**Background**

Beach lifeguards and harbour crews lose minutes swimming or launching a boat to someone in trouble. They need a flying lifebuoy: a water rescue quadcopter that an operator flies to the swimmer and sets down on the water as a float. Later it flies home. We're a specialist maker selling through dealers, who also do the repairs. It's a premium product, and we expect to build 500 a year.

**Goals**

- Support 190 N of swimmers afloat.
- Reach a swimmer 500 m away within a minute and fly back.
- Hover for seven minutes with a fifth of the charge left.
- Show live video from 25° above the horizon to straight down.
- Let the operator speak to the swimmer.
- Keep swimmers' hands off the rotors from above, from the side and from below.
- Stop all rotors by remote command and by a control on the craft.

**Constraints**

- No more than 1,100 x 1,100 mm and 140 mm high, to lie on a vehicle's shelf.
- No more than 6.5 kg ready to fly.
- A clear opening of at least 400 mm, as the LSA Code asks of lifebuoys.
- Any outer edge that a swimmer can grip takes 100 N downward.
- A tow line up to 16 mm thick, pulling 500 N astern.
- Salt water, sun and sand. Electronics sealed to IP67. The craft stays afloat when holed.
- Supply of 22.2 V, to suit the dealers' chargers.
- Packs are changed with one hand tool. Damage at one rotor is repaired with hand tools and doesn't cost the customer the float.

We assemble and test in house and have a machine shop, a sheet-metal shop and printers. Regular suppliers cover castings, plastic and rubber mouldings, composites, turned parts, circuit boards, coatings and textiles.

**Design reasoning**

## What the water and the air ask for

I allow 5.7 kg, or 56 N. To carry 190 N as well, the craft must displace (190 + 56) / 9.81 = 25 litres.

The load cases are:

- 29 N up at each motor, which is full thrust and a fifth more
- 100 N down on the outermost rim
- 500 N astern on the tow line

## Making the float the airframe

| Choice | Taken | Rejected, and why |
|---|---|---|
| Float and frame | Hollow ring with the rotors let into its corners | Ring slung under a frame: 116 mm of ring and 56 mm of guard make 172 mm, over the 140 mm limit |
| Rotor surrounds | Four separate bolted guards | Ducts moulded into the hull: one broken duct costs the float |
| Propeller | 12 inch | 10 inch: ideal hover power rises by 12/10, and hover time falls from 8.3 to 6.9 minutes |
| Speed controllers | In the guards' spokes, in the draught | In the hull: at 5% loss, 52 A x 22.2 V leaves 58 W in a sealed box |
| Camera sealing | Whole tilting unit under a fixed clear hood | Lens outside: the tilt shaft needs a moving seal in salt water |

The ring is 782 mm across with a 410 mm opening. Its section is an oval of 186 x 116 mm. The rotors stand at ±312.5 mm both ways. Each guard has a radius of 181 mm and lies in a seat of 184 mm, which leaves necks 53 mm wide for the cables. Over the guards the craft measures 2 x (312.5 + 181) = 987 mm.

The batteries lie under the side hatches and the electronics under the front one. Camera and electronics make the nose heavy, so the packs sit 58 mm rearward of their hatches. I estimate that this brings the centre of mass within 15 mm of the middle.

## Lift and endurance

Each rotor hovers at about 14.5 N, 7,700 rpm and 0.29 N m. A 4112 motor of 500 rpm/V gives 0.019 N m per ampere. It's rated at 0.35 N m and reaches 0.5 N m at 27 A. Full thrust is estimated at 24 N a rotor, so 4 x 24 / 56 = 1.7 times the weight.

Shaft power in hover is 4 x 0.29 x 806 rad/s = 935 W. At 81% efficiency that draws 52 A. Two packs of 4.5 Ah, drained to a fifth, last 9 x 0.8 / 52 h = 8.3 minutes.

At 10 m/s, with an assumed drag area of 0.3 m², drag is 0.6 x 100 x 0.3 = 18 N. That takes a lean of 18°, well within the thrust.

The motor hangs shaft down in a cup of the guard. Thrust presses its base against the guard's skin, so the four M3 screws don't carry it. The motor runs wet, on stainless bearings.

## A guard that a swimmer will lean on

The 100 N acts 179 mm outside the rotor axis. The two lugs rest on ears of the hull, 73 mm on the other side of the axis, and a radial screw holds the guard 111 mm further in. The screw takes 100 x 252 / 111 = 227 N in shear, and the ears carry 327 N between them. At 227 / 8.8 = 26 MPa an M4 screw does this easily: soft 316 steel yields in shear at about 120 MPa. The plastic is the question, so the lugs are 4 mm thick and the rim is thickened behind them. The outer spoke's walls run 20 mm down the rim.

Six grille rings at 20 mm pitch cover the top. A lower grille costs weight and thrust, so I left the underside open, but keeping hands off the blades outweighs that.

## Keeping water out, and floating when it gets in

Every screw into the hull goes into a closed-end rivet nut sealed under its head: 34 of M3 and 12 of M4. Each hatch cover lands on its nuts, and these stops set the gasket at 2.2 mm from 3.6 mm, a squeeze of 39% at the screws and an estimated 28% between them. A membrane vent evens out the pressure.

The rear 70° of the ring holds no equipment. It's filled with 155 g of rigid foam at 35 kg/m³, which is 4.4 litres or 43 N of lift. The hull and guard plastics weigh almost nothing in water, so this should hold up a flooded craft.

## Looking down at the swimmer

The camera sits in a drum between a micro servo and a 683 bearing, and tilts from 30° up to 90° down. The moving parts weigh about 20 g. Even 10 mm off the axis they need only 0.002 N m, against the servo's rated 0.05 N m. The hood is round about the tilt axis, so the lens looks squarely through it, within a degree, at every angle.

## Pieces, materials and processes

| Piece | Material | Process and what it asks |
|---|---|---|
| Hull | HDPE | Rotational moulding: a cheap tool for a large hollow body at 500 a year; even 2.2 mm wall, round edges, openings routed afterwards |
| Guard | PP-GF30 | Injection moulding, 2,000 a year; draft, thin walls |
| Hub disc | Phenolic laminate | Routed, 50 x 2 mm |
| Heat spreader, electronics plate | Aluminium 5052-H32 | Laser cut flat, anodised |
| Battery tray | Aluminium 5052-H32 | Laser cut, four walls bent, anodised |
| Hatch cover, camera frame | ASA | Injection moulding; stands sun |
| Camera hood | PC | Injection moulding in a polished tool |
| Camera yoke, drum | PA12 | Nylon powder printing: pockets from several sides without side cores |
| Hatch gasket | Closed-cell sponge | Compression moulded to the deck's curve |
| Camera gasket, speaker seal, battery pad | Sponge, silicone, EPDM | Die cut from sheet |
| Power board, flight controller | FR4 | Etched and soldered |

Motors, propellers, speed controllers, packs, radio, camera, servo, loudspeakers, satellite receiver, switch and vent are bought. Screws are stainless.

## Current and cables

Full power draws about 108 A, so each pack gives 54 A through a 60 A plug if they share evenly. The split has to be measured: 56% from one pack reaches the limit. Each rotor takes 27 A through a 40 A controller and a 30 A plug. Three phase wires run inside the spoke. One sheathed cable carries supply and signal through a rubber seal into the hull. Those of the rear rotors run on through the front necks.

The deck button and the radio's remote stop are separate ways to halt the rotors. The button empties the gates of the main switch and so cuts the packs from every drive.

## Building and repairing it

1. Set the rivet nuts, pour the foam, and fit the deck fittings with their nuts passed in through the hatches.
2. Build each rotor unit on the bench, pass its cable's plug into the hull, push in the seal that rides on the cable, and fix the unit with three screws.
3. Fit the camera unit, then gasket, hood and frame.
4. Stack power board, electronics plate and flight controller through the front hatch.
5. Fit trays and packs, close the hatches, and test for leaks through the 9 mm port.

For a new pack, the user undoes six hatch screws with a 2 mm key, pulls the pack's plug, opens the strap, lifts the pack over the tray's lip and slides it under the hatch. A broken guard comes off with three screws, once its cable is unplugged under the front hatch.

## Check against the brief

- **Support, 190 N:** missed. The craft displaces about 22 litres, so 22 x 9.81 - 56 = 160 N. Meeting the target takes 3 litres more hull at 5.7 kg. I kept the smaller, lighter ring, but it has to grow by 4 litres: at the 6.5 kg limit the craft must displace (190 + 64) / 9.81 = 26 litres.
- **500 m in a minute and back:** to be tested, with the radio's reach. Take-off afloat isn't shown: the blades turn only about 43 mm above the keel. The draught has to be worked out, and the rotors raised if waves reach them.
- **Hover:** 8.3 minutes by calculation at 5.7 kg; to be tested. At the 6.5 kg limit it would be 8.3 x (5.7 / 6.5)^1.5 = 6.8 minutes, under the seven asked even before the drag of new grilles, so ring, grilles and brackets may add at most 5.7 x (8.3 / 7)^(2/3) - 5.7 = 0.7 kg, less what the drag costs. If they need more, larger propellers with motors to suit must make up for it, within the 1,100 mm.
- **Video angle:** met in hover, 30° up to 90° down, less up to 3° of play; the picture still takes in both ends. At 10 m/s the lean leaves 30 - 18 - 3 = 9° up, so the camera chosen must see 16° above its axis.
- **Speech:** two deck loudspeakers; audibility over the rotors to be tested.
- **Hands off the rotors:** missed. A palm is stopped, but a finger passes the 17 to 21 mm gaps and can reach a blade about 30 mm down. The underside is open. From the side the rim covers the blades: it spans 29 to 85 mm above the keel, they about 43 to 54 mm. The operator must stop the rotors before the swimmer takes hold. Each guard needs closer rings on top and a removable grille below, with gaps set by ISO 13857 for the distance to the blades. The hover time has to be worked out again with their drag and all added mass.
- **Stopping:** the button cuts all four drives, but the motors have no brakes, so the time the blades coast has to be measured; the remote stop is to be tested with the radio's reach.
- **Size:** met as drawn, 987 x 987 x 123 mm; to be checked again with the larger ring.
- **Mass:** about 5.7 kg: hull and foam 1.7, guards 1.25, drives 0.76, packs 1.24, the rest 0.7. That's above the nominal 5 kg of my specification but under the limit; to be weighed, and again with the changes.
- **Opening:** met, 410 mm against 400 mm, which the larger ring must keep.
- **100 N on the rim:** to be tested. The radial screw's nut presses the hull's wall at 227 / (6.8 x 2.2) = 15 MPa. The thin grille rings join the spokes with square corners, where cracks could start; the new ones need radii there. The camera's frame and the tow eye can be gripped too and need the same test.
- **Tow line:** the 23 mm eye passes it. Mean shear outside the hole is 500 / (2 x 100 mm²) = 2.5 MPa, low for HDPE; bending is to be tested.
- **IP67 and floating when holed:** to be tested. The motors live wet and need rinsing.
- **Salt water, sun and sand:** not shown. The HDPE, PP and PC must be UV-stabilised grades, and a rotor unit has to run in salt spray and sand.
- **22.2 V:** met, 6 cells x 3.7 V.
- **Pack change:** met, with a 2 mm key.
- **Rotor repair:** missed in one case. Guard, propeller, and the motor with its speed controller change with keys, a screwdriver and a 10 mm spanner, but a torn ear costs the hull. The ears must become bolted brackets that carry the 100 N on the rim but break before the hull's wall does, which a breaking test has to show.
- **Cost:** not costed.

There's no spare rotor: if one fails, the craft comes down. It could hit a swimmer, so the manual must keep its path beside people, never over or straight at them: at 10 m/s, a fall from 10 m carries it another 14 m.

The model that follows has neither the larger ring nor the new grilles and brackets yet. All three hold up its release: grilles protect people, ring and brackets alter the hull's mould.

design.py (build123d, millimetres) builds the pieces and their assembly, and ends with product, the parts list, where each made piece names the folder of its shop programs. Its other words: bodies: what moves as one, the first standing still; joins: how the copies of a body hold; joints: a tree, each at 0 in the pose drawn; cables: drawn only; order: each copy with the way it comes from, and how far; show: about six seconds of the product at work; carries: the load of its use; yearly: how many are made in a year; spec: the ratings, loads, sizes and flows of such a product; drives: what moves each axis; tools: tool points with their payload; balances: it walks, flies, swims or balances. Part 1 of 2:

FILE: design.py
"""Flying lifebuoy: a hollow ring float with four guarded rotors and a tilting nose camera."""

import math
from functools import cache

from build123d import *


CENTRED = (Align.CENTER, Align.CENTER)
ABOVE, BELOW = (*CENTRED, Align.MIN), (*CENTRED, Align.MAX)
FLIP = Rot(180, 0, 0)

# ---------------------------------------------------------------- layout
ROTOR_OFFSET = 312.5
CORNERS = [(-1, -1), (1, -1), (1, 1), (-1, 1)]
ROTORS = ["front left rotor", "front right rotor", "rear right rotor", "rear left rotor"]
SPINS = [-1, 1, -1, 1]  # clockwise and anticlockwise in turn
BLADE_ANGLES = [88, 90, 92, 91]
MID = 58  # the hull's widest line

# ---------------------------------------------------------------- hull
RING_R, RING_HALF, SIDE_R = 298, 93, 40
KEEL_HALF = 15  # flat band that it stands on
HULL_WALL = 2.2
SEAT_R, SEAT_EDGE = 184, 8
STERN_Y, STERN_R, STERN_EDGE = 372, 350, 15  # the scoop that carries the rope eye
DECK, PAD_TAPER, PAD_EDGE = 117, 20, 4
BLEND, FLOOR_EDGE = 2, 4
ROOT = 0.5  # fillet in the inside corners of the mouldings
SPEAKERS_AT, SPEAKER_PAD, SPEAKER_HOLE = [(-79, -310), (-264, 76)], 66, 50.4
RECEIVER_AT, RECEIVER_TURN, RECEIVER_PAD, RECEIVER_HOLE = (-70, -247), -13, 48, 12.3
BUTTON_AT, BUTTON_PAD, BUTTON_HOLE = (275, -99), 36, 22.4
VENT_FROM_HATCH, VENT_HOLE = (92, 26), 8.3  # distance and angle from the front hatch's middle
MARKS = [Pos(-323, 77, 0) * Rot(0, 0, 90), Pos(283, 94, 0)]
MARK_STEPS = [(52, 22, 1.2), (32, 10, 2.2)]  # length, width, depth
NOSE_Y, NOSE_Z, NOSE_W, NOSE_H = -388, 55, 122, 75
CAMERA_WAY, SERVO_WAY = (7, 0), (-15, -10)  # where the leads pass the nose
NOSE_HOLES = [(CAMERA_WAY, 12), (SERVO_WAY, 7)]  # each passes its lead's plug
EYE_R, EYE_TIP, EYE_T, EYE_HOLE_Y, EYE_HOLE_D = 80, 417, 18, 394, 23
EAR_BOLT, EAR_ROOTS, EAR_R, EAR_TOP, EAR_T = (134, 388), [(110, 366), (122, 355)], 8, 59, 18
PLUG_ANGLE, PLUG_RISE, PLUG_HOLE = 282, 10, 9  # the mould's vent hole, later the port for the leak test
FLOOR, FLOOR_SIZES = 11, [(102, 62), (102, 62), (72, 86)]  # flat floors under the bays
FOAM_ANGLE, FOAM_SHRINK = 70, 0.4  # the rear segment is foamed

# ---------------------------------------------------------------- hatches
HATCH_ANGLES = [0, 187, 277]
COVER_D, COVER_T, COVER_GAP = 146, 2.5, 0.6
HATCH_SCREW_R, HATCH_SCREWS = 64, 6
RECESS, RECESS_BEVEL = 3, 30
OPENING_D, COVER_LIP = 112, 3
LIP_R = OPENING_D / 2 - 0.8
GASKET_T, GASKET_SET = 3.6, 2.2  # closed-cell sponge
GASKET_BITE = (GASKET_T - GASKET_SET) / 2  # deck and cover each press it in so far
GASKET_D, GASKET_GRIP = 118, 0.2  # a ring on the cover's lip, inside the screws, so narrow that it doesn't push deck and cover apart between them

# ---------------------------------------------------------------- rivet nuts, closed at the end and sealed under the head
NUT_FLANGE = 0.8
RIVET_NUTS = {3: (5, 7.5, 10.5), 4: (6.8, 10, 13)}  # thread: hole, flange, length
NUT_LEAD = 2.5  # plain bore above the thread
CLEAR = {2: 2.4, 3: 3.4, 4: 4.5}
PILOT = 1.75  # for 2.2 mm tapping screws

# ---------------------------------------------------------------- guard
GUARD_R, GUARD_TOP, GUARD_BOTTOM, GUARD_SKIN = 181, 85, 29, 2
GUARD_UNDER = GUARD_TOP - GUARD_SKIN
RIM_IN, RIM_DRAFT, FLANGE_IN = 178.8, 0.6, 170
GRILLE_RADII, GRILLE_W, GRILLE_H = range(50, 151, 20), 2.6, 3
RIB_TURN, RIB_W, RIB_H = 57.5, 2, 4
SPOKE_ANGLE, SPOKE_DEPTH, SPOKE_WALL = 126, 13, 1.6
OUTER_SPOKE_W, NECK_W, POCKET_W, POCKET_FROM = 20, 22, 34, 71
CUP_R, CUP_DEPTH, CUP_WALL, WIRE_SLOT = 28, 26, 1.8, 10
SPOKE_KINDS = [(Rot(0, 0, 0), False), (Rot(0, 0, SPOKE_ANGLE), True), (Rot(0, 0, -SPOKE_ANGLE), True)]  # place, and whether it widens
SPOKE_FOOT, SPOKE_LEAN = GUARD_UNDER - SPOKE_DEPTH, SPOKE_DEPTH * math.tan(math.radians(RIM_DRAFT))  # spokes and cup have the rim's draft
GUARD_ROOT, GUARD_CORNER = 1, 1.5  # radii in the level and the upright inside corners of rim, spokes, cup and lugs
GATE_WELL_D, GATE_SINK, SPRUE_HOLE = 10, 0.6, 6  # the sprue stands in a well and is drilled out, so neither stub nor burr lifts the hub disc
LUG_Z, LUG_T, LUG_LIP = EAR_TOP + NUT_FLANGE, 4, 2
LUG_OUTLINE = [(-38, 170), (-44, 184), (-100, 193), (-100, 140), (-38, 140)]
SWELL_ANGLE, SWELL_T, SWELL_R, SWELL_DRAFT = 106, 2, 230, 2  # the rim swells inward behind each lug, under the flange
KNEE_LEG, KNEE_R = 20, 24  # the outer spoke's walls sweep down into the rim
RIM_SCREW_Z, RIM_PAD = LUG_Z, 11
ROTOR_CABLE, CABLE_Z, CABLE_HOLE, SEAL_HOLE, SEAL_GRIP = 6.5, 75, 12, 12.5, 0.3  # both holes pass the cable's XT30 plug
WIRED_SPOKES = [1, -1, -1, 1]  # which inboard spoke holds the speed controller
DISC_D, DISC_T, MOTOR_PCD = 50, 2, 25  # four M3 on the 25 mm circle of a 4112 motor

# ---------------------------------------------------------------- motor 4112, from its mounting face
BASE_R, BASE_T, TUBE_R, TUBE_END = 20, 5, 7, 24
STATOR_R, STATOR_FROM, STATOR_T, STATOR_TEETH, POLES = 20, 9, 12, 12, 14
BELL_R, BELL_FROM, BELL_END, PROP_SEAT, STUD_END = 23, 7, 29, 31, 49
SHAFT_D, BEARING_D, BEARING_W, BEARINGS_AT = 5, 11, 5, (2, 19)
DRIVE_PIN_D, DRIVE_PIN_R = 2.5, 6.5

# ---------------------------------------------------------------- propeller 12 x 4.5
PROP_HUB_D, PROP_HUB_T, PROP_BORE, WASHER_T = 19, 8, 6.1, 1.6
BLADE = [(7, 11, 18, 4.5), (22, 18, 24, 3.4), (42, 27, 21, 2.8), (62, 29, 16, 2.4), (100, 25, 10, 1.8), (135, 17, 8, 1.3), (152.5, 11, 7, 1)]  # radius, chord, angle, thickness

# ---------------------------------------------------------------- speed controller
ESC_SIZE, ESC_AT, ESC_SCREW_PITCH = (60, 25, 9), 120, 40
SPREADER_SIZE, SPREADER_T, SPREADER_PITCH = (92, 34), 1.5, (82, 22)
SPREADER_Z = SPOKE_FOOT - SPREADER_T

# ---------------------------------------------------------------- camera pod: z points ahead from the nose, y up
FRAME_W, FRAME_H, FRAME_T, FRAME_CORNER, FRAME_SKIRT = 96, 66, 2.4, 7, 1.7
POD_SCREW_PITCH = (78, 46)
POD_GASKET_T, POD_GASKET_SET = 3, 2.1  # closed-cell sponge, squeezed by 30%
POD_GASKET, POD_WINDOW, POD_GASKET_HOLE = (92, 62, 5), (61, 53, 2), 7.8
POD_FLANGE = (91, 62, 5)  # the hood's gate is at one end, with 0.8 of room to the frame's skirt for its vestige
GATE_NOTCH_W, GATE_NOTCH = 12, 1.5  # the gasket is cut back there, at both ends so that it fits either way
HOOD_HALF, HOOD_R, HOOD_WALL, HOOD_DRAFT = 32.5, 28, 1.8, 1
CHEEK_T, COLLAR_H, GUSSET_Y = 2.5, 4, 7
TILT_Z, DRUM_R, DRUM_FROM, DRUM_TO, DRUM_WALL = 23, 16, -8, 22, 1.6
LENS_X, LENS_D, LENS_OUT = 6, 14, 19
CAMERA_W, CAMERA_HALF, CAMERA_SCREW_Z = 19, 9, 5.5
YOKE_SIZE, YOKE_T, YOKE_SCREW_Y = (56, 48), 2, 20
YOKE_CHEEK = (22.5, 27.5)
SERVO_FROM, SERVO_TO, SERVO_W, SERVO_AHEAD, SERVO_BEHIND = -26.5, -9.5, 8.6, 4.5, 14.5
SERVO_LUG, SERVO_SCREWS, SPLINE_D = 1.2, (7.2, -17.2), 4
SERVO_LEAD_Z, LEAD_SLOT, PLUG_WINDOW = 13, 4, (8, 6, 1)  # the servo's lead leaves its side; the window passes a JST GH plug with 3 pins
HORN_W, HORN_L, HORN_T, PRINT_PLAY = 4.4, 10, 2.5, 0.25  # the servo's own arm
PIVOT_D, PIVOT_L, PIVOT_FROM, PIVOT_BEARING = 3, 10, 17.5, (7, 3)
SEAT_PLAY, GLUE_PLAY = 0.03, 0.3  # room for the adhesive in the reamed seat and in the printed hole
FRAME_FOOT, FRAME_Z = 0.4, POD_GASKET_SET + HOOD_WALL
FRAME_FACE = FRAME_Z + FRAME_T
CAMERA_SIDE = LENS_X + CAMERA_W / 2
DRUM_WEB = CAMERA_SIDE + 2.5

# ---------------------------------------------------------------- battery bays
BATTERY_SIZE, BATTERY_SHIFT = (90, 48, 70), 58  # the packs sit rearward, which brings the centre of mass within 15 mm of the middle
TRAY_T, TRAY_BEND, TRAY_WALL_H, TRAY_LIP_H, TRAY_SIDE, TRAY_STOP_W, TRAY_CORNER = 1.2, 1.2, 16, 10, (-6, 40), 30, 3
TRAY_HALF = BATTERY_SIZE[1] / 2 + 0.5 - TRAY_BEND  # where the side walls' bends begin
TRAY_END = BATTERY_SIZE[0] / 2 + 0.7 - TRAY_BEND
TRAY_WALLS = [  # place, width and height: the stop, the lip over which the pack is lifted, and the two sides
    (Pos(TRAY_END, 0, 0), TRAY_STOP_W, TRAY_WALL_H), (Rot(0, 0, 180) * Pos(TRAY_END, 0, 0), TRAY_STOP_W, TRAY_LIP_H),
    *[(Pos(sum(TRAY_SIDE) / 2, side * TRAY_HALF, 0) * Rot(0, 0, side * 90), TRAY_SIDE[1] - TRAY_SIDE[0], TRAY_WALL_H) for side in (1, -1)],
]
TRAY_SCREWS = [(-37, -15), (-37, 15), (-9, 0)]
PAD_SIZE, PAD_T, PAD_HOLE = (88, 45, 3), 3, 7
STRAP_W, STRAP_T, STRAP_X = 20, 0.8, -23
TRAY_Z = FLOOR + HULL_WALL + NUT_FLANGE
BATTERY_Z = TRAY_Z + TRAY_T + PAD_T
BATTERY_SOCKET_Z = 48

# ---------------------------------------------------------------- control bay
POST_PITCH, LOWER_POST, UPPER_POST = (52, 68), 10, 30
POWER_SIZE, POWER_CORNER, POWER_T = (92, 84), 14, 2
SOCKET_X, SOCKET_PITCH = 39.5, 18
XT60 = {"size": (8.2, 15.6), "height": 15, "entry": 7, "key": 2.5, "wall": 0.9, "pitch": 7.2, "hole": 4.5}  # for the packs
XT30 = {"size": (5.2, 10.2), "height": 8, "entry": 4.5, "key": 1.5, "wall": 0.6, "pitch": 5, "hole": 1.8}  # for the rotors
PLATE_SIZE, PLATE_T, PLATE_CORNER, PLATE_WINDOW = (62, 92), 1.5, 8, 20
CONTROLLER_SIZE, CONTROLLER_T, CONTROLLER_Y, CONTROLLER_PITCH, DAMPER_H = (52, 44), 1.6, 22, (30.5, 30.5), 8  # the usual 30.5 mm flight controller pattern
CONTROLLER_PORTS = {"power": (5.5, -17.5), "radio": (-5.5, -17.5), "receiver": (-22, 0), "servo": (22, 0), **dict(zip(ROTORS, [(-22, 10.5), (22, 10.5), (4, 17.5), (-4, 17.5)]))}
POWER_PORTS = {"button": (14, 36), "controller": (11, -36), "radio": (-11, -35.5)}
RADIO_PORTS = {"power": (-2, -11), "camera": (-9, -11), "link": (-5.5, 8), "front speaker": (-16, -2), "left speaker": (-16, 6)}
PORT_H = 3.5
RADIO_SIZE, RADIO_Y, RADIO_PITCH = (42, 34, 15), -23, (32, 24)
BOARD_HOLE = 3.2
PACK_VOLTS, MOTOR_PEAK_AMPS = 22.2, 27
POWER_Z = TRAY_Z + LOWER_POST
PLATE_Z = POWER_Z + POWER_T + UPPER_POST
CONTROLLER_Z = PLATE_Z + PLATE_T + DAMPER_H

# ---------------------------------------------------------------- deck fittings
SPEAKER_D, SPEAKER_BARREL, SPEAKER_SEAL_D, SPEAKER_SEAL_T, SPEAKER_SEAL_SET = 57, 50, 60, 1, 0.8  # M50 barrel under the deck
RECEIVER_W, RECEIVER_H = 40, 6
BEZEL_D, BEZEL_H, BUTTON_D, BUTTON_TRAVEL = 28, 4, 18, 2  # for a standard 22 mm panel hole
CORD, CORD_SET = 1.5, 1.15  # O-rings under the fittings


# ================================================================ places
def slope(degrees):
    return math.tan(math.radians(degrees))


def grid(pitch):
    return [(sx * pitch[0] / 2, sy * pitch[1] / 2) for sx, sy in CORNERS]


def shoulder_radius(run):
    """Radius of the arc that leads from the hull's side to its crown or keel over that run."""
    return (run**2 + MID**2 - SIDE_R**2) / (2 * (MID - SIDE_R))


CROWN_R = shoulder_radius(RING_HALF - SIDE_R)


def on_deck(radius, angle, depth=0):
    """A plane parallel to the deck, at that radius and angle from a hatch's middle and that depth under the skin."""
    spot = Vector(radius, 0, 0).rotate(Axis.Z, angle)
    out = spot - Vector(0, RING_R, 0)
    lean = (out.length - RING_R) / (CROWN_R - depth)
    normal = out.normalized() * lean + Vector(0, 0, math.sqrt(1 - lean**2))
    return Plane(spot + Vector(0, 0, 2 * MID - CROWN_R + (CROWN_R - depth) * normal.Z), z_dir=normal)


def on_seat(angle, z):
    """A place on a seat's wall, seen from its guard; z points at the rotor."""
    return Rot(0, 0, angle) * Pos(SEAT_R, 0, z) * Rot(0, -90, 0)


GUARDS = [Pos(sx * ROTOR_OFFSET, sy * ROTOR_OFFSET, 0) * Rot(0, 0, math.degrees(math.atan2(sy, sx))) for sx, sy in CORNERS]
SPOKES = [guard * Rot(0, 0, side * SPOKE_ANGLE) for guard, side in zip(GUARDS, WIRED_SPOKES)]
MOTORS = [guard * Pos(0, 0, GUARD_UNDER) * FLIP for guard in GUARDS]
SPREADERS = [spoke * Pos(ESC_AT, 0, SPREADER_Z) for spoke in SPOKES]
BELLS = [Pos(guard.position) * Rot(0, 0, angle) * Pos(0, 0, GUARD_UNDER) * FLIP for guard, angle in zip(GUARDS, BLADE_ANGLES)]
MOTOR_SCREWS = [Pos(place.position) for place in PolarLocations(MOTOR_PCD / 2, 4)]
BAYS = [Rot(0, 0, angle + 90) * Pos(0, -RING_R, 0) for angle in HATCH_ANGLES]  # x along the ring, y toward its middle
TRAYS = [BAYS[0] * Pos(BATTERY_SHIFT, 0, 0), BAYS[1] * Rot(0, 0, 180) * Pos(BATTERY_SHIFT, 0, 0)]
STACK = BAYS[2]
NOSE = Location(Plane.XZ.offset(-NOSE_Y).shift_origin((0, NOSE_Y, NOSE_Z)))
TILT = NOSE * Pos(0, 0, TILT_Z)
ALONG_X = Rot(0, 90, 0)
SPEAKERS = [Pos(*at, DECK) * Rot(0, 0, turn) for at, turn in zip(SPEAKERS_AT, (-90, 0))]
RECEIVER = Pos(*RECEIVER_AT, DECK) * Rot(0, 0, RECEIVER_TURN)
BUTTON = Pos(*BUTTON_AT, DECK)
VENT = STACK * on_deck(*VENT_FROM_HATCH).location
TEST_PLUG = Rot(0, 0, PLUG_ANGLE) * Pos(RING_R + RING_HALF - SIDE_R, 0, MID) * Rot(0, 90 - PLUG_RISE, 0) * Pos(0, 0, SIDE_R)
LUG_BOLT = (GUARDS[2].inverse() * Pos(*EAR_BOLT, 0)).position
COVER_SCREWS = [on_deck(HATCH_SCREW_R, 90 + k * 360 / HATCH_SCREWS).location for k in range(HATCH_SCREWS)]
COVER_TOP = GASKET_SET + COVER_T - RECESS  # the cover stands this much proud of the deck
POWER = STACK * Pos(0, 0, POWER_Z)
PLATE = STACK * Pos(0, 0, PLATE_Z)
RADIO = PLATE * Pos(0, RADIO_Y, PLATE_T)
CONTROLLER = STACK * Pos(0, CONTROLLER_Y, CONTROLLER_Z)
POWER_SOCKETS = [(side * SOCKET_X, SOCKET_PITCH) for side in (1, -1)]
ROTOR_SOCKETS = [(side * SOCKET_X, min(row, 0) * SOCKET_PITCH) for side, row in CORNERS]
DAMPERS_AT = [(x, y + CONTROLLER_Y) for x, y in grid(CONTROLLER_PITCH)]
RADIO_SCREWS_AT = [(x, y + RADIO_Y) for x, y in grid(RADIO_PITCH)]
PLATE_HOLES = grid(POST_PITCH) + DAMPERS_AT + RADIO_SCREWS_AT
BATTERY_PORT = Pos(-BATTERY_SIZE[0] / 2, 0, BATTERY_SOCKET_Z) * Rot(0, -90, 0)
POWER_PLUGS = [*[POWER * Pos(*at, POWER_T + XT60["height"]) for at in POWER_SOCKETS], *[tray * Pos(0, 0, BATTERY_Z) * BATTERY_PORT for tray in TRAYS]]
ROTOR_PLUGS = [POWER * Pos(*at, POWER_T + XT30["height"]) for at in ROTOR_SOCKETS]

HATCH_NUTS = [bay * place * Pos(0, 0, -RECESS) for bay in BAYS for place in COVER_SCREWS]
TRAY_NUTS = [tray * Pos(*at, FLOOR + HULL_WALL) for tray in TRAYS for at in TRAY_SCREWS]
STACK_NUTS = [STACK * Pos(*at, FLOOR + HULL_WALL) for at in grid(POST_PITCH)]
FRAME_NUTS = [NOSE * Pos(*at, 0) for at in grid(POD_SCREW_PITCH)]
YOKE_NUTS = [NOSE * Pos(LENS_X, side * YOKE_SCREW_Y, 0) for side in (1, -1)]
EAR_NUTS = [guard * Pos(LUG_BOLT.X, side * LUG_BOLT.Y, EAR_TOP) for guard in GUARDS for side in (1, -1)]
SEAT_NUTS = [guard * on_seat(180, RIM_SCREW_Z) for guard in GUARDS]
M3_NUTS = HATCH_NUTS + TRAY_NUTS + STACK_NUTS + FRAME_NUTS + YOKE_NUTS
M4_NUTS = EAR_NUTS + SEAT_NUTS
CABLE_SEALS = [spoke * on_seat(0, CABLE_Z) for spoke in SPOKES]

# Every hole that is drilled in the hull: a place on the wall, with z toward the drill, and the diameter.
HULL_HOLES = [
    *[(place, RIVET_NUTS[3][0]) for place in M3_NUTS],
    *[(place, RIVET_NUTS[4][0]) for place in M4_NUTS],
    *[(place, SEAL_HOLE) for place in CABLE_SEALS],
    *[(NOSE * Pos(*at, 0), d) for at, d in NOSE_HOLES],
    (RECEIVER, RECEIVER_HOLE), (VENT, VENT_HOLE), (TEST_PLUG, PLUG_HOLE),
]
# Every opening that is routed in the deck: its middle, its diameter, and how low the cut must go.
HULL_OPENINGS = [
    *[(bay.position, OPENING_D, on_deck(OPENING_D / 2, 90, RECESS + HULL_WALL).origin.Z - 1.5) for bay in BAYS],
    *[(place.position, SPEAKER_HOLE, DECK - HULL_WALL - 1.5) for place in SPEAKERS],
    (BUTTON.position, BUTTON_HOLE, DECK - HULL_WALL - 1.5),
]


def turned(*profile):
    """A solid of revolution about z from its half section (radius, z)."""
    with BuildPart() as body:
        with BuildSketch(Plane.XZ):
            with BuildLine():
                Polyline(*profile, close=True)
            make_face()
        revolve(axis=Axis.Z)
    return body.part


def tube(inner, outer, z0, z1):
    return turned((inner, z0), (outer, z0), (outer, z1), (inner, z1))


# ================================================================ hull
@cache
def ring(inset):
    """The plain ring, that much under its skin: an oval of tangent arcs, revolved."""
    bilge_r = shoulder_radius(RING_HALF - SIDE_R - KEEL_HALF)
    crown = Vector(RING_HALF - SIDE_R, CROWN_R - MID).normalized() * (SIDE_R - inset) + Vector(RING_HALF - SIDE_R, 0)
    chine = Vector(RING_HALF - SIDE_R - KEEL_HALF, MID - bilge_r).normalized() * (SIDE_R - inset) + Vector(RING_HALF - SIDE_R, 0)
    with BuildPart() as body:
        with BuildSketch(Plane.XZ.shift_origin((RING_R, 0, MID))):
            with BuildLine():
                Line((-KEEL_HALF, inset - MID), (KEEL_HALF, inset - MID))
                RadiusArc((-crown.X, crown.Y), crown, CROWN_R - inset)
                for s in (1, -1):
                    RadiusArc((s * crown.X, crown.Y), (s * chine.X, chine.Y), s * (SIDE_R - inset))
                    RadiusArc((s * chine.X, chine.Y), (s * KEEL_HALF, inset - MID), s * (bilge_r - inset))
            make_face()
        revolve(axis=Axis.Z)
    return body.part.rotate(Axis.Z, 80)


def hatch_ring(depth):
    """The same ring about a hatch's middle."""
    return Pos(0, RING_R, 0) * ring(depth)


@cache
def seated_ring(inset):
    """The ring with the four seats of the guards and the scoop at the stern."""
    with BuildPart() as body:
        add(ring(inset))
        with Locations(*[guard * Pos(0, 0, MID) for guard in GUARDS]):
            Cylinder(SEAT_R + inset, 4 * MID, mode=Mode.SUBTRACT)
        fillet([edge for face in body.faces().filter_by(GeomType.CYLINDER) for edge in face.edges()], SEAT_EDGE - inset)
        with Locations((0, STERN_Y + STERN_R, MID)):
            Cylinder(STERN_R + inset, 4 * MID, mode=Mode.SUBTRACT)
        fillet(body.edges(Select.NEW), STERN_EDGE - inset)
    return body.part


def pad(length, width, corner, inset, depth):
    """A tapered pad with its top on z = 0; round if it has no corner radius."""
    grow = depth * slope(PAD_TAPER) - inset * slope(45 - PAD_TAPER / 2)
    with BuildPart() as body:
        with BuildSketch(Plane.XY.offset(-inset - depth)):
            if corner:
                RectangleRounded(length + 2 * grow, width + 2 * grow, corner + grow)
            else:
                Circle(length / 2 + grow)
        extrude(amount=depth, taper=PAD_TAPER)
        fillet(body.faces().sort_by(Axis.Z)[-1].edges(), PAD_EDGE - inset)
    return body.part


def nose_pad(inset):
    with BuildPart() as body:
        with BuildSketch(Plane.XY.offset(-inset)):
            RectangleRounded(NOSE_W - 2 * inset, NOSE_H - 2 * inset, 10 - inset)
        extrude(amount=-45)
        fillet(body.faces().sort_by(Axis.Z)[-1].edges(), 4 - inset)
    return body.part


def rope_eye(inset):
    with BuildPart() as body:
        with Locations((0, EYE_TIP - EYE_R, MID)):
            Cylinder(EYE_R - inset, EYE_T - 2 * inset)
        with Locations((0, EYE_HOLE_Y, MID)):
            Cylinder(EYE_HOLE_D / 2 + inset, EYE_T, rotation=(0, 0, 90), mode=Mode.SUBTRACT)
        fillet(body.edges().filter_by(GeomType.CIRCLE), 4 - inset)
    return body.part


def ear(inset):
    with BuildPart() as body:
        with BuildSketch(Plane.XY.offset(EAR_TOP - inset)):
            Polygon(EAR_BOLT, *EAR_ROOTS, align=None)
            offset(amount=EAR_R - inset)
        extrude(amount=2 * inset - EAR_T)
        fillet(body.faces().sort_by(Axis.Z)[0].edges(), 5 - inset)
        fillet(body.faces().sort_by(Axis.Z)[-1].edges(), 3.6 - inset)
    return body.part


def hatch_recess(inset):
    """The bevelled recess in which a cover lies."""
    low, high = [], []
    for angle in range(0, 360, 10):
        spot = on_deck(COVER_D / 2 + COVER_GAP, angle, RECESS)
        out = Vector(1, 0, 0).rotate(Axis.Z, angle)
        out = (out - spot.z_dir * out.dot(spot.z_dir)).normalized()
        bevel = (spot.z_dir + out * slope(RECESS_BEVEL)).normalized()
        foot = spot.origin + (out - spot.z_dir * slope(RECESS_BEVEL)).normalized() * inset
        low.append(foot - bevel * 4)
        high.append(foot + bevel * 12)
    rims = [[Vector(p.X, p.Y, MID) for p in low], low, high, [Vector(p.X, p.Y, 3 * MID) for p in high]]
    with BuildPart() as body:
        add(Solid.make_loft([Wire(Edge.make_spline(rim, periodic=True, parameters=list(range(37)))) for rim in rims], ruled=True))
        add(hatch_ring(RECESS + inset), mode=Mode.SUBTRACT)
    return body.part


def mark(place, length, width, depth, inset):
    """One step of an oblong mark in the deck."""
    with BuildPart() as body:
        with BuildSketch(Plane.XY.offset(95)):
            with Locations(place):
                RectangleRounded(length + 2 * inset, width + 2 * inset, 4 + inset)
        extrude(amount=30)
        add(ring(depth + inset), mode=Mode.SUBTRACT)
        fillet(body.faces().filter_by(GeomType.TORUS).edges(), 0.6 + inset)
    return body.part


@cache
def hull_body(inset):
    """The hull as a full body: at 0 the room in the mould, at one wall the room inside."""
    left_ear = ear(inset)
    ears = [left_ear, left_ear.mirror(Plane.YZ)]
    raised = [
        [NOSE * nose_pad(inset), rope_eye(inset), *[Rot(0, 0, 90 * k) * one for k in range(4) for one in ears]],
        [place * pad(SPEAKER_PAD, SPEAKER_PAD, 0, inset, 28) for place in SPEAKERS],
        [RECEIVER * pad(RECEIVER_PAD, RECEIVER_PAD, 6, inset, 28), BUTTON * pad(BUTTON_PAD, BUTTON_PAD, 0, inset, 10)],
    ]
    with BuildPart() as body:
        add(seated_ring(inset))
        with Locations(NOSE * Pos(0, 0, -inset)):
            Box(NOSE_W, NOSE_H, 20, align=ABOVE, mode=Mode.SUBTRACT)
        for group in raised:
            add(group)
            fillet(body.edges(Select.NEW), BLEND + inset)
        for place, size in zip([*TRAYS, STACK], FLOOR_SIZES):
            add(place * Pos(0, 0, FLOOR) * pad(*size, 10, -inset, 16), mode=Mode.SUBTRACT)
            fillet(body.edges(Select.NEW), FLOOR_EDGE - inset)
        for step in MARK_STEPS:
            add([mark(place, *step, inset) for place in MARKS], mode=Mode.SUBTRACT)
        recess = hatch_recess(inset)
        for bay in BAYS:
            add(bay * recess, mode=Mode.SUBTRACT)
    return body.part


def make_hull():
    with BuildPart() as hull:
        add(hull_body(0))
        add(hull_body(HULL_WALL), mode=Mode.SUBTRACT)
        add([Pos(at.X, at.Y, low) * tube(0, d / 2, 0, 40) for at, d, low in HULL_OPENINGS], mode=Mode.SUBTRACT)
        add([place * tube(0, d / 2, -HULL_WALL - 1.5, 1.5) for place, d in HULL_HOLES], mode=Mode.SUBTRACT)
    return hull.part


def make_foam_core():
    reach = 2 * RING_R
    with BuildPart() as foam:
        with BuildSketch():
            Polygon((0, 0), (reach * slope(FOAM_ANGLE / 2), reach), (-reach * slope(FOAM_ANGLE / 2), reach), align=None)
        extrude(amount=2 * MID)
        add(seated_ring(HULL_WALL + FOAM_SHRINK), mode=Mode.INTERSECT)
    return foam.part


# ================================================================ hatches
def cover_moulding():
    under = RECESS - GASKET_SET
    boss = GASKET_SET - NUT_FLANGE
    with BuildPart() as lip:
        add(tube(LIP_R - 1.5, LIP_R, MID, 3 * MID))
        add(hatch_ring(under + COVER_LIP), mode=Mode.SUBTRACT)
    with BuildPart() as cover:
        add(tube(0, COVER_D / 2, MID, 3 * MID))
        add(hatch_ring(under), mode=Mode.SUBTRACT)
        add(lip.part)
        # Stops that land on the rivet nuts and so set the gasket's squeeze
        add([place * Pos(0, 0, -under) * turned((0, -boss), (3.4, -boss), (4.7, 0.6), (0, 0.6)) for place in COVER_SCREWS])
        add(hatch_ring(-COVER_TOP), mode=Mode.INTERSECT)
    return cover.part


def make_hatch_cover():
    with BuildPart() as cover:
        add(cover_moulding())
        with Locations(*COVER_SCREWS):
            Cylinder(CLEAR[3] / 2, 10, mode=Mode.SUBTRACT)
    return cover.part


def make_hatch_gasket():
    with BuildPart() as gasket:
        with BuildSketch(Plane.XY.offset(MID)):
            Circle(GASKET_D / 2)
            Circle(LIP_R - GASKET_GRIP, mode=Mode.SUBTRACT)
        extrude(amount=2 * MID)
        add(hatch_ring(RECESS + GASKET_BITE - GASKET_T), mode=Mode.INTERSECT)
        add(hatch_ring(RECESS + GASKET_BITE), mode=Mode.SUBTRACT)
    return gasket.part


# ================================================================ guard
def spoke_outline(wide, inset):
    """Plan of a spoke along x: the outer one is plain, the inboard ones widen to a pocket."""
    start, end = CUP_R - 8, GUARD_R + 5
    if wide:
        side = [(start, NECK_W / 2 - inset), (POCKET_FROM + inset, NECK_W / 2 - inset), (POCKET_FROM + inset + 2, POCKET_W / 2 - inset), (end, POCKET_W / 2 - inset)]
    else:
        side = [(start, OUTER_SPOKE_W / 2 - inset), (end, OUTER_SPOKE_W / 2 - inset)]
    with BuildSketch() as plan:
        Polygon(*[(x, -y) for x, y in side], *side[::-1], align=None)
    return plan.sketch


def hanging(outline, other, depth):
    """A drafted body under the guard's skin, from one plan to the other."""
    with BuildPart() as body:
        loft([(Pos(0, 0, GUARD_UNDER) * outline).face(), (Pos(0, 0, GUARD_UNDER - depth) * other).face()], ruled=True)
    return body.part


def guard_pockets(outer, inset, mode):
    """The three drafted rooms from the cup out to that radius, with round upright corners: in the spokes (intersect) or between them (subtract)."""
    spokes = [turn * spoke_outline(wide, inset) for turn, wide in SPOKE_KINDS]
    with BuildPart() as pockets:
        with BuildSketch(Plane.XY.offset(SPOKE_FOOT)) as plan:
            Circle(outer + SPOKE_LEAN)
            Circle(CUP_R - SPOKE_LEAN, mode=Mode.SUBTRACT)
            add(Sketch() + spokes, mode=mode)
            fillet(plan.vertices(), GUARD_CORNER)
        extrude(amount=SPOKE_DEPTH, taper=RIM_DRAFT)
    return pockets.part


def ceilings(part):
    return part.faces().filter_by(Plane.XY).group_by(Axis.Z)[-1]


def guard_wheel():
    """Rim, motor cup and the three channel spokes, with round inside corners."""
    lean, cup_in, cup_end = slope(RIM_DRAFT), CUP_R - CUP_WALL, GUARD_UNDER - CUP_DEPTH
    channels, bays = guard_pockets(RIM_IN, SPOKE_WALL - SPOKE_LEAN, Mode.INTERSECT), guard_pockets(RIM_IN, SPOKE_LEAN, Mode.SUBTRACT)
    windows = guard_pockets(FLANGE_IN, SPOKE_LEAN, Mode.SUBTRACT)
    with BuildPart() as wheel:
        add(turned((0, GUARD_TOP), (GUARD_R - lean * (GUARD_TOP - LUG_Z), GUARD_TOP), (GUARD_R, LUG_Z), (GUARD_R - lean * (LUG_Z - GUARD_BOTTOM), GUARD_BOTTOM),
                   (RIM_IN + lean * (GUARD_UNDER - GUARD_BOTTOM), GUARD_BOTTOM), (RIM_IN + SPOKE_LEAN, SPOKE_FOOT), (CUP_R - SPOKE_LEAN, SPOKE_FOOT),
                   (CUP_R - lean * CUP_DEPTH, cup_end), (cup_in + lean * CUP_DEPTH, cup_end), (cup_in, GUARD_UNDER), (0, GUARD_UNDER)))
        fillet(ceilings(wheel).edges(), 1.5)
        fillet(wheel.faces().filter_by(Plane.XY).sort_by(Axis.Z)[-2].edges(), GUARD_ROOT)
        add([room.fillet(GUARD_ROOT, ceilings(room).edges()) for room in channels.solids() + bays.solids()], mode=Mode.SUBTRACT)
        add(windows, mode=Mode.SUBTRACT)
        extrude(ceilings(windows), amount=GUARD_SKIN, mode=Mode.SUBTRACT)
        with Locations((0, 0, GUARD_TOP)):
            Cone(GATE_WELL_D / 2 - GATE_SINK, GATE_WELL_D / 2, GATE_SINK, align=BELOW, mode=Mode.SUBTRACT)
    return wheel.part


def guard_lug():
    """The plate that lies on an ear of the hull, with a lip along its free edge and a round root on the rim."""
    tip, root = Vector(LUG_OUTLINE[1]), Vector(LUG_OUTLINE[2])
    lean, top, run, reach = slope(RIM_DRAFT), LUG_Z + LUG_T, 2 * GUARD_ROOT, root.length + 1
    with BuildPart() as lug:
        with BuildSketch(Plane.XZ) as section:
            Polygon((RIM_IN + 1, LUG_Z - run), (GUARD_R - lean * run, LUG_Z - run), (GUARD_R, LUG_Z), (reach, LUG_Z), (reach, top),
                    (GUARD_R - lean * LUG_T, top), (GUARD_R - lean * (LUG_T + run), top + run), (RIM_IN + 1, top + run), align=None)
            fillet(section.vertices().filter_by_position(Axis.Y, LUG_Z - 1, top + 1).sort_by(Axis.X)[:2], GUARD_ROOT)
        revolve(axis=Axis.Z)
        with BuildSketch(Plane.XY.offset(LUG_Z - run)):
            Polygon(*LUG_OUTLINE, align=None)
        extrude(amount=LUG_T + 2 * run, mode=Mode.INTERSECT)
        with BuildSketch(Plane(tip + Vector(0, 0, top), x_dir=(tip - root).cross(Vector(0, 0, 1)), z_dir=tip - root)) as lip:
            Polygon((0, 0), (0.1, -LUG_LIP), (1.7, -LUG_LIP), (1.8, 0), (1.8 + run, 0), (1.8 + run, 1), (0, 1), align=None)
            fillet(lip.vertices().sort_by_distance((1.8, 0, 0))[0], GUARD_ROOT)
        extrude(amount=-(tip - root).length)
        clear = RING_R + RING_HALF + 1
        add(Pos(-ROTOR_OFFSET * math.sqrt(2), 0, 0) * turned((0, LUG_Z - 10), (clear + 0.2, LUG_Z - 10), (clear, LUG_Z), (clear + 0.2, LUG_Z + 10), (0, LUG_Z + 10)), mode=Mode.SUBTRACT)
    return lug.part


def rim_swelling():
    """A crescent on the rim's inside, thickest under the flange, that runs out to both sides."""
    top, root = GUARD_UNDER + GUARD_SKIN / 2, GUARD_UNDER - GUARD_CORNER
    room = turned((0, top), (SWELL_R - (top - root), top), (SWELL_R, root), (SWELL_R + (root - GUARD_BOTTOM) * slope(SWELL_DRAFT), GUARD_BOTTOM), (0, GUARD_BOTTOM))
    with BuildPart() as swelling:
        add(tube(FLANGE_IN, RIM_IN + 1, GUARD_BOTTOM, top))
        add(Pos(RIM_IN - SWELL_T - SWELL_R, 0, 0) * room, mode=Mode.SUBTRACT)
    return swelling.part


def spoke_knee():
    """A web that carries a wall of the outer spoke on down the rim, with the wall's draft."""
    middle, wall = (OUTER_SPOKE_W - SPOKE_WALL) / 2, SPOKE_WALL - 2 * SPOKE_LEAN
    corner = Vector(RIM_IN + 0.5, SPOKE_FOOT)
    toe, heel = corner - Vector(KNEE_LEG, 0), corner - Vector(0, KNEE_LEG)
    with BuildPart() as knee:
        for drop in (0, KNEE_LEG):
            with BuildSketch(Plane.XY.offset(SPOKE_FOOT - drop)):
                with Locations((RIM_IN, middle)):
                    Rectangle(3 * KNEE_LEG, wall - 2 * drop * slope(RIM_DRAFT))
        loft(ruled=True)
        with BuildSketch(Plane.XZ):
            with BuildLine():
                RadiusArc(toe, heel, KNEE_R)
                Polyline(heel, corner, toe)
            make_face()
        extrude(amount=OUTER_SPOKE_W, both=True, mode=Mode.INTERSECT)
    return knee.part


@cache
def guard_moulding():
    """The guard as it leaves the mould; x points away from the hull."""
    draft, wheel, swelling, knee = 0.15, guard_wheel(), rim_swelling(), spoke_knee()
    with BuildPart() as rib:
        with BuildSketch(Plane.YZ.offset(CUP_R - 1)):
            Polygon((-RIB_W / 2, GUARD_TOP), (-RIB_W / 2, GUARD_UNDER), (draft - RIB_W / 2, GUARD_UNDER - RIB_H),
                    (RIB_W / 2 - draft, GUARD_UNDER - RIB_H), (RIB_W / 2, GUARD_UNDER), (RIB_W / 2, GUARD_TOP), align=None)
        extrude(amount=GUARD_R - CUP_R)
    with BuildPart() as boss:  # for the heat spreader's screws
        add(turned((0, GUARD_UNDER + 1), (3.2, GUARD_UNDER + 1), (3.2, GUARD_UNDER), (2.4, GUARD_UNDER), (2.25, SPOKE_FOOT), (0, SPOKE_FOOT)))
        fillet(boss.faces().filter_by(Plane.XY).sort_by(Axis.Z)[1].inner_wires().edges(), ROOT)
    pilot = turned((0, GUARD_UNDER - 0.5), (PILOT / 2 - 0.1, GUARD_UNDER - 0.5), (PILOT / 2 + 0.02, SPOKE_FOOT), (0, SPOKE_FOOT))
    boss_places = [turn * Pos(ESC_AT + x, y, 0) for turn, wide in SPOKE_KINDS if wide for x, y in grid(SPREADER_PITCH)]
    lug, slot = guard_lug(), hanging(Rectangle(6, WIRE_SLOT), Rectangle(6, WIRE_SLOT + 1), CUP_DEPTH)
    with BuildPart() as guard:
        half = GRILLE_W / 2
        add([turned((r - half, GUARD_UNDER), (r + half, GUARD_UNDER), (r + half - 0.3, GUARD_UNDER - GRILLE_H), (r - half + 0.3, GUARD_UNDER - GRILLE_H)) for r in GRILLE_RADII])
        with PolarLocations(0, 3, RIB_TURN):
            add(rib.part)
        with BuildSketch(Plane.XY.offset(SPOKE_FOOT)):  # the rings end in the spokes' walls
            add([turn * spoke_outline(wide, SPOKE_WALL / 2) for turn, wide in SPOKE_KINDS])
        extrude(amount=SPOKE_DEPTH, mode=Mode.SUBTRACT)
        add(tube(CUP_R - 1, RIM_IN + 0.4, GUARD_BOTTOM, GUARD_TOP + 1), mode=Mode.INTERSECT)
        add(wheel)
        add([Rot(0, 0, side * SWELL_ANGLE) * swelling for side in (1, -1)])
        add([knee, knee.mirror(Plane.XZ)])
        # Slots for the motor's wires
        add([turn * Pos(CUP_R - 1, 0, 0) * slot for turn, wide in SPOKE_KINDS if wide], mode=Mode.SUBTRACT)
        add([place * boss.part for place in boss_places])
        add([place * pilot for place in boss_places], mode=Mode.SUBTRACT)
        add([lug, lug.mirror(Plane.XZ)])
        # Pad that lands on the rivet nut in the seat
        add(on_seat(180, RIM_SCREW_Z) * turned((0, NUT_FLANGE), (RIM_PAD / 2 - 1, NUT_FLANGE), (RIM_PAD / 2, 4), (0, 4)))
        with Locations(*[(LUG_BOLT.X, side * LUG_BOLT.Y, LUG_Z) for side in (1, -1)]):
            Cylinder(CLEAR[4] / 2, LUG_T, align=ABOVE, mode=Mode.SUBTRACT)
        with Locations(*[place * Pos(0, 0, GUARD_UNDER) for place in MOTOR_SCREWS]):
            Cylinder(CLEAR[3] / 2, GUARD_SKIN, align=ABOVE, mode=Mode.SUBTRACT)
    return guard.part


# Radial holes in the rim: a place outside it, with z toward the rotor, and the diameter.
RIM_HOLES = [(on_seat(180, RIM_SCREW_Z), CLEAR[4]), *[(on_seat(side * SPOKE_ANGLE, CABLE_Z), CABLE_HOLE) for side in (1, -1)]]


def make_guard():
    moulding = guard_moulding()
    with BuildPart() as guard:
        add(moulding)
        add([place * tube(0, d / 2, 0, 7) for place, d in RIM_HOLES], mode=Mode.SUBTRACT)
        with Locations((0, 0, GUARD_TOP)):
            Hole(SPRUE_HOLE / 2, GUARD_SKIN + 1)
    return guard.part


def make_hub_disc():
    with BuildPart() as disc:
        Cylinder(DISC_D / 2, DISC_T, align=ABOVE)
        with Locations(*MOTOR_SCREWS):
            Hole(CLEAR[3] / 2)
    return disc.part


def make_heat_spreader():
    with BuildPart() as plate:
        with BuildSketch():
            RectangleRounded(*SPREADER_SIZE, 2)
            with Locations(*grid(SPREADER_PITCH)):
                Circle(CLEAR[2] / 2, mode=Mode.SUBTRACT)
            with GridLocations(ESC_SCREW_PITCH, 0, 2, 1):
                Circle(CLEAR[3] / 2, mode=Mode.SUBTRACT)
        extrude(amount=SPREADER_T)
    return plate.part


def make_speed_controller():
    with BuildPart() as esc:
        Box(*ESC_SIZE, align=ABOVE)
        fillet(esc.edges().filter_by(Axis.Z), 3)
        chamfer(esc.faces().sort_by(Axis.Z)[-1].edges(), 1)
        with GridLocations(ESC_SCREW_PITCH, 0, 2, 1):
            Cylinder(1.5, 5.5, align=ABOVE, mode=Mode.SUBTRACT)
    return esc.part


# ================================================================ motor and propeller
def make_motor_base():
    seat, lower, upper = BEARING_D / 2, BEARINGS_AT[0] + BEARING_W, BEARINGS_AT[1]
    with BuildPart() as base:
        add(turned((seat, 0), (BASE_R, 0), (BASE_R, BASE_T - 1), (BASE_R - 1, BASE_T), (TUBE_R + 1, BASE_T), (TUBE_R + 1, STATOR_FROM), (TUBE_R, STATOR_FROM),
                   (TUBE_R, TUBE_END), (seat, TUBE_END), (seat, upper), (seat - 0.7, upper), (seat - 0.7, lower), (seat, lower)))
        with BuildSketch():
            with Locations(*MOTOR_SCREWS):
                Circle(1.5)
            with PolarLocations(BASE_R, 4, 45):
                RectangleRounded(16, 13, 3)
        extrude(amount=BASE_T, mode=Mode.SUBTRACT)
    return base.part


def make_motor_stator():
    with BuildPart() as core:
        with BuildSketch(Plane.XY.offset(STATOR_FROM)):
            Circle(STATOR_R)
            Circle(STATOR_R - 1.3, mode=Mode.SUBTRACT)
            with PolarLocations(STATOR_R, STATOR_TEETH, 180 / STATOR_TEETH):
                Rectangle(4, 2, mode=Mode.SUBTRACT)
            with PolarLocations(14, STATOR_TEETH):
                Rectangle(10.5, 2.4)
            Circle(TUBE_R + 2.5)
            Circle(TUBE_R, mode=Mode.SUBTRACT)
        extrude(amount=STATOR_T)
    return core.part


def make_motor_winding():
    with BuildPart() as coil:
        with BuildSketch(Plane.YZ.offset(11)):
            with Locations((0, STATOR_FROM + STATOR_T / 2)):
                RectangleRounded(5.4, STATOR_T + 4.6, 2)
                Rectangle(2.4, STATOR_T, mode=Mode.SUBTRACT)
        extrude(amount=7.2)
    with BuildPart() as winding:
        with PolarLocations(0, STATOR_TEETH):
            add(coil.part)
        add(tube(13.5, 15.5, BASE_T + 1, STATOR_FROM - 1.8))
    return winding.part


def make_motor_bell():
    shaft, web = SHAFT_D / 2, BELL_END - 3
    with BuildPart() as bell:
        add(turned((0, 0.4), (shaft, 0.4), (shaft, 1.3), (2, 1.3), (2, BEARINGS_AT[0]), (shaft, BEARINGS_AT[0]), (shaft, TUBE_END), (3.3, TUBE_END), (3.3, web),
                   (BELL_R - 1, web), (BELL_R - 1, BELL_FROM), (BELL_R, BELL_FROM), (BELL_R, web + 1), (BELL_R - 2, BELL_END), (10, BELL_END), (10, PROP_SEAT),
                   (3, PROP_SEAT), (3, STUD_END - 0.6), (2.4, STUD_END), (0, STUD_END)))
        with PolarLocations(15.5, 6):
            Cylinder(4, STUD_END, align=ABOVE, mode=Mode.SUBTRACT)
        with BuildSketch(Plane.XY.offset(STATOR_FROM)):  # magnets
            with PolarLocations(STATOR_R + 1.3, POLES):
                Rectangle(1.8, 7)
        extrude(amount=STATOR_T)
        with Locations((DRIVE_PIN_R, 0, PROP_SEAT), (-DRIVE_PIN_R, 0, PROP_SEAT)):
            Cylinder(DRIVE_PIN_D / 2, 3, align=ABOVE)
    return bell.part


def make_motor_circlip():
    with BuildPart() as clip:
        add(tube(2, 4.5, 0, 0.7))
        Box(5, 3.3, 2, align=(Align.MIN, *CENTRED), mode=Mode.SUBTRACT)
    return clip.part


def make_inner_ring(bore, outside, width):
    return tube(bore / 2, bore / 2 + 0.16 * (outside - bore), 0, width)


def make_outer_ring(bore, outside, width):
    inner, lip = bore / 2 + 0.16 * (outside - bore) + 0.03, outside / 2 - 0.16 * (outside - bore)
    return turned((inner, 0.3), (lip, 0.3), (lip, 0), (outside / 2, 0), (outside / 2, width), (lip, width), (lip, width - 0.3), (inner, width - 0.3))


def make_propeller(spin):
    """It lifts when it turns anticlockwise (spin 1) or clockwise (spin -1), seen from above."""
    with BuildPart() as blade:
        for radius, chord, angle, thick in BLADE:
            with BuildSketch(Plane.YZ.offset(radius)):
                with BuildLine(Location((0, PROP_HUB_T / 2, 0), (0, 0, spin * angle))):
                    nose, tail = (spin * chord / 2, 0), (-spin * chord / 2, 0)
                    Spline(nose, (spin * 0.4 * chord, 0.55 * thick), (spin * 0.15 * chord, 0.75 * thick), (-spin * 0.2 * chord, 0.5 * thick), tail)
                    Spline(tail, (-spin * 0.2 * chord, -0.15 * thick), (spin * 0.15 * chord, -0.25 * thick), (spin * 0.4 * chord, -0.22 * thick), nose)
                make_face()
        loft()
    with BuildPart() as propeller:
        Cylinder(PROP_HUB_D / 2, PROP_HUB_T, align=ABOVE, rotation=(0, 0, 90))
        with PolarLocations(0, 2):
            add(blade.part)
        Hole(PROP_BORE / 2)
        with Locations((DRIVE_PIN_R, 0, PROP_HUB_T + 1), (-DRIVE_PIN_R, 0, PROP_HUB_T + 1)):
            Cylinder(DRIVE_PIN_D / 2 + 0.05, 4.5, align=BELOW, mode=Mode.SUBTRACT)
    return propeller.part


# ================================================================ camera pod
def arch(radius, foot, x0, x1, draft=0):
    """A block from x0 to x1 that is round about the tilt axis and stands on z = foot."""
    a = math.radians(draft)
    top, base = (radius * math.cos(a), TILT_Z + radius * math.sin(a)), radius / math.cos(a) + (TILT_Z - foot) * math.tan(a)
    with BuildPart() as body:
        with BuildSketch(Plane.YZ.offset(x0)):
            with BuildLine():
                ThreePointArc(top, (0, TILT_Z + radius), (-top[0], top[1]))
                Polyline((-top[0], top[1]), (-base, foot), (base, foot), top)
            make_face()
        extrude(amount=x1 - x0)
    return body.part


def drafted(width, height, corner, z0, z1, draft):
    """A block with that plan at z0, narrowing toward z1."""
    with BuildPart() as body:
        for z in (z0, z1):
            less = abs(z - z0) * slope(draft)
            with BuildSketch(Plane.XY.offset(z)):
                RectangleRounded(width - 2 * less, height - 2 * less, corner - less)
        loft(ruled=True)
    return body.part


def hood_body(inset, foot):
    with BuildPart() as body:
        add(arch(HOOD_R - inset, foot, -FRAME_W / 2, FRAME_W / 2, HOOD_DRAFT))
        add(drafted(2 * (HOOD_HALF - inset), 2 * FRAME_H, 3, 0, 3 * TILT_Z, HOOD_DRAFT), mode=Mode.INTERSECT)
        sides = body.faces().sort_by(Axis.X)
        fillet([edge for face in (sides[0], sides[-1]) for edge in face.edges() if edge.center().Z > foot + 1], 2.5 - inset)
    return body.part


def make_camera_gasket():
    with BuildPart() as gasket:
        with BuildSketch():
            RectangleRounded(*POD_GASKET)
            with GridLocations(POD_GASKET[0], 0, 2, 1):
                RectangleRounded(2 * GATE_NOTCH, GATE_NOTCH_W, 1, mode=Mode.SUBTRACT)
            RectangleRounded(*POD_WINDOW, mode=Mode.SUBTRACT)
            with Locations(*grid(POD_SCREW_PITCH)):
                Circle(POD_GASKET_HOLE / 2, mode=Mode.SUBTRACT)
        extrude(amount=POD_GASKET_T)
    return gasket.part


def make_camera_hood():
    with BuildPart() as hood:
        with BuildSketch(Plane.XY.offset(POD_GASKET_SET)):
            RectangleRounded(*POD_FLANGE)
        extrude(amount=HOOD_WALL)
        add(hood_body(0, POD_GASKET_SET + 0.5))
        fillet(hood.edges(Select.NEW), ROOT)
        add(hood_body(HOOD_WALL, 0), mode=Mode.SUBTRACT)
        with Locations(*[(*at, NUT_FLANGE) for at in grid(POD_SCREW_PITCH)]):
            Cylinder(3.4, POD_GASKET_SET, align=ABOVE)  # stops that set the gasket's squeeze
            Cylinder(CLEAR[3] / 2, 10, mode=Mode.SUBTRACT)
    return hood.part


def frame_hollow():
    return drafted(FRAME_W - 2 * FRAME_SKIRT, FRAME_H - 2 * FRAME_SKIRT, FRAME_CORNER - FRAME_SKIRT, FRAME_FOOT, FRAME_Z, 1)

def make_camera_frame():
    window = HOOD_HALF + 0.3
    cheek = window + CHEEK_T
    with BuildPart() as cheeks:
        add(arch(HOOD_R, FRAME_Z, -FRAME_W / 2, FRAME_W / 2, 1))
        add(drafted(2 * cheek, 2 * FRAME_H, 3, FRAME_Z, 3 * TILT_Z, 0.6), mode=Mode.INTERSECT)
    with BuildPart() as gusset:
        for z, reach, thick in ((FRAME_FACE, FRAME_W / 2 - 1.5, 1.8), (FRAME_FACE + 9, cheek - 0.5, 1.5)):
            with BuildSketch(Plane.XY.offset(z)):
                with Locations((cheek - 1, 0)):
                    Rectangle(reach - cheek + 1, thick, align=(Align.MIN, Align.CENTER))
        loft(ruled=True)
    with BuildPart() as frame:
        add(drafted(FRAME_W, FRAME_H, FRAME_CORNER, FRAME_FOOT, FRAME_FACE, 1))
        fillet(frame.faces().sort_by(Axis.Z)[-1].edges(), 1)
        add(frame_hollow(), mode=Mode.SUBTRACT)
        add(drafted(2 * cheek + 1, 2 * HOOD_R + 5.4, 3, FRAME_Z + 1, FRAME_FACE + COLLAR_H, 1))
        fillet(frame.edges(Select.NEW), ROOT)
        add(cheeks.part)
        add([Pos(0, y, 0) * Rot(0, 0, turn) * gusset.part for y in (GUSSET_Y, -GUSSET_Y) for turn in (0, 180)])
        add(drafted(2 * window, 2 * HOOD_R + 1.4, 0.5, FRAME_Z - 1, 3 * TILT_Z, -0.6), mode=Mode.SUBTRACT)
        with Locations(*grid(POD_SCREW_PITCH)):
            Hole(CLEAR[3] / 2)
    return frame.part


def on_tilt_axis(x, ahead=0):
    """A place on the tilt axis or ahead of it, with z along +x."""
    return Pos(x, 0, ahead) * ALONG_X


def led_in(d, floor, mouth, lead=0.4):
    """A bore along z with a chamfer at its mouth."""
    return turned((0, floor), (d / 2, floor), (d / 2, mouth - lead), (d / 2 + lead, mouth), (0, mouth))


def make_camera_yoke():
    top, left, right = NUT_FLANGE + YOKE_T, SERVO_FROM + SERVO_LUG, DRUM_FROM - 0.5
    seat = YOKE_CHEEK[1] - PIVOT_BEARING[1]
    with BuildPart() as yoke:
        with BuildSketch(Plane.XY.offset(NUT_FLANGE)):
            RectangleRounded(*YOKE_SIZE, 3)
            with Locations(CAMERA_WAY):
                RectangleRounded(18, 22, 3, mode=Mode.SUBTRACT)
            with Locations((LENS_X, YOKE_SCREW_Y), (LENS_X, -YOKE_SCREW_Y)):
                Circle(CLEAR[3] / 2, mode=Mode.SUBTRACT)
        extrude(amount=YOKE_T)
        add([arch(DRUM_R, top, left, right), arch(DRUM_R, top, *YOKE_CHEEK)])
        with BuildSketch(Plane.YZ.offset(left)):  # the servo's pocket and a lightening pocket on each side of it
            with Locations((0, TILT_Z + (SERVO_AHEAD - SERVO_BEHIND) / 2)):
                Rectangle(SERVO_W + 0.6, SERVO_AHEAD + SERVO_BEHIND + 0.6)
            with GridLocations(20, 0, 2, 1), Locations((0, TILT_Z - 5)):
                SlotOverall(26, 7, rotation=90)
        extrude(amount=right - left, mode=Mode.SUBTRACT)
        add([on_tilt_axis(left, TILT_Z + z) * tube(0, PILOT / 2, 0, 9.2) for z in SERVO_SCREWS], mode=Mode.SUBTRACT)
        with BuildSketch(Plane.YZ.offset(left)):  # the lead slides in along this slot with the servo
            with Locations((SERVO_WAY[1] / 2, SERVO_LEAD_Z)):
                Rectangle(-SERVO_WAY[1], LEAD_SLOT)
        extrude(amount=SERVO_WAY[0] + PLUG_WINDOW[0] / 2 - left, mode=Mode.SUBTRACT)
        with BuildSketch():  # its plug goes ahead, through the lightening pocket and the foot
            with Locations(SERVO_WAY):
                RectangleRounded(*PLUG_WINDOW)
        extrude(amount=SERVO_LEAD_Z, mode=Mode.SUBTRACT)
        add(on_tilt_axis(0, TILT_Z) * led_in(PIVOT_BEARING[0] + SEAT_PLAY, seat, YOKE_CHEEK[1]), mode=Mode.SUBTRACT)
        add(on_tilt_axis(0, TILT_Z) * tube(0, PIVOT_BEARING[0] / 2 - 0.6, YOKE_CHEEK[0], seat), mode=Mode.SUBTRACT)
    return yoke.part


def horn(play):
    """The arm on the servo's output; it points at the hull when the camera is level."""
    with BuildPart() as body:
        with BuildSketch(Plane.YZ.offset(DRUM_FROM)):
            with Locations((0, -HORN_L / 2)):
                SlotCenterToCenter(HORN_L, HORN_W + 2 * play, rotation=90)
        extrude(amount=HORN_T + 2 * play)
    return body.part


def make_camera_drum():
    inner, room = DRUM_R - DRUM_WALL, CAMERA_SIDE - CAMERA_W - 0.4
    with BuildPart() as drum:
        add(ALONG_X * turned((0, DRUM_FROM), (DRUM_R - 0.5, DRUM_FROM), (DRUM_R, DRUM_FROM + 0.5), (DRUM_R, DRUM_TO - 0.5), (DRUM_R - 0.5, DRUM_TO),
                             (inner, DRUM_TO), (inner, DRUM_WEB), (3.2, DRUM_WEB), (3.2, DRUM_TO), (0, DRUM_TO)))
        add(ALONG_X * tube(0, inner, room, CAMERA_SIDE), mode=Mode.SUBTRACT)
        with Locations(((room + CAMERA_SIDE) / 2, 0, 0)):  # the camera goes in from behind
            Box(CAMERA_SIDE - room, CAMERA_W + 0.6, DRUM_R, align=BELOW, mode=Mode.SUBTRACT)
        with Locations((LENS_X, 0, 0)):
            Cylinder(LENS_D / 2 + 0.3, DRUM_R, align=ABOVE, mode=Mode.SUBTRACT)
            Box(6, DRUM_R, DRUM_R, align=(Align.CENTER, Align.MAX, Align.MAX), mode=Mode.SUBTRACT)  # way for the lead as it tilts
        add(horn(PRINT_PLAY), mode=Mode.SUBTRACT)
        add(ALONG_X * led_in(PIVOT_D + GLUE_PLAY, CAMERA_SIDE, DRUM_TO), mode=Mode.SUBTRACT)
        add([on_tilt_axis(0, z) * tube(0, CLEAR[2] / 2, CAMERA_SIDE, DRUM_WEB) for z in (CAMERA_SCREW_Z, -CAMERA_SCREW_Z)], mode=Mode.SUBTRACT)
    return drum.part


def make_camera():
    lens = LENS_D / 2
    with BuildPart() as camera:
        Box(CAMERA_W, CAMERA_W, 2 * CAMERA_HALF)
        chamfer(camera.edges().filter_by(Axis.Z), 1.5)
        add(turned((0, 0), (lens - 1, 0), (lens - 1, DRUM_R - 3), (lens, DRUM_R - 3), (lens, LENS_OUT), (lens - 1.5, LENS_OUT), (4, LENS_OUT - 1), (2.5, LENS_OUT - 0.4), (0, LENS_OUT - 0.1)))
        add([on_tilt_axis(CAMERA_W / 2, z) * tube(0, 1, -3.5, 0) for z in (CAMERA_SCREW_Z, -CAMERA_SCREW_Z)], mode=Mode.SUBTRACT)
    return camera.part
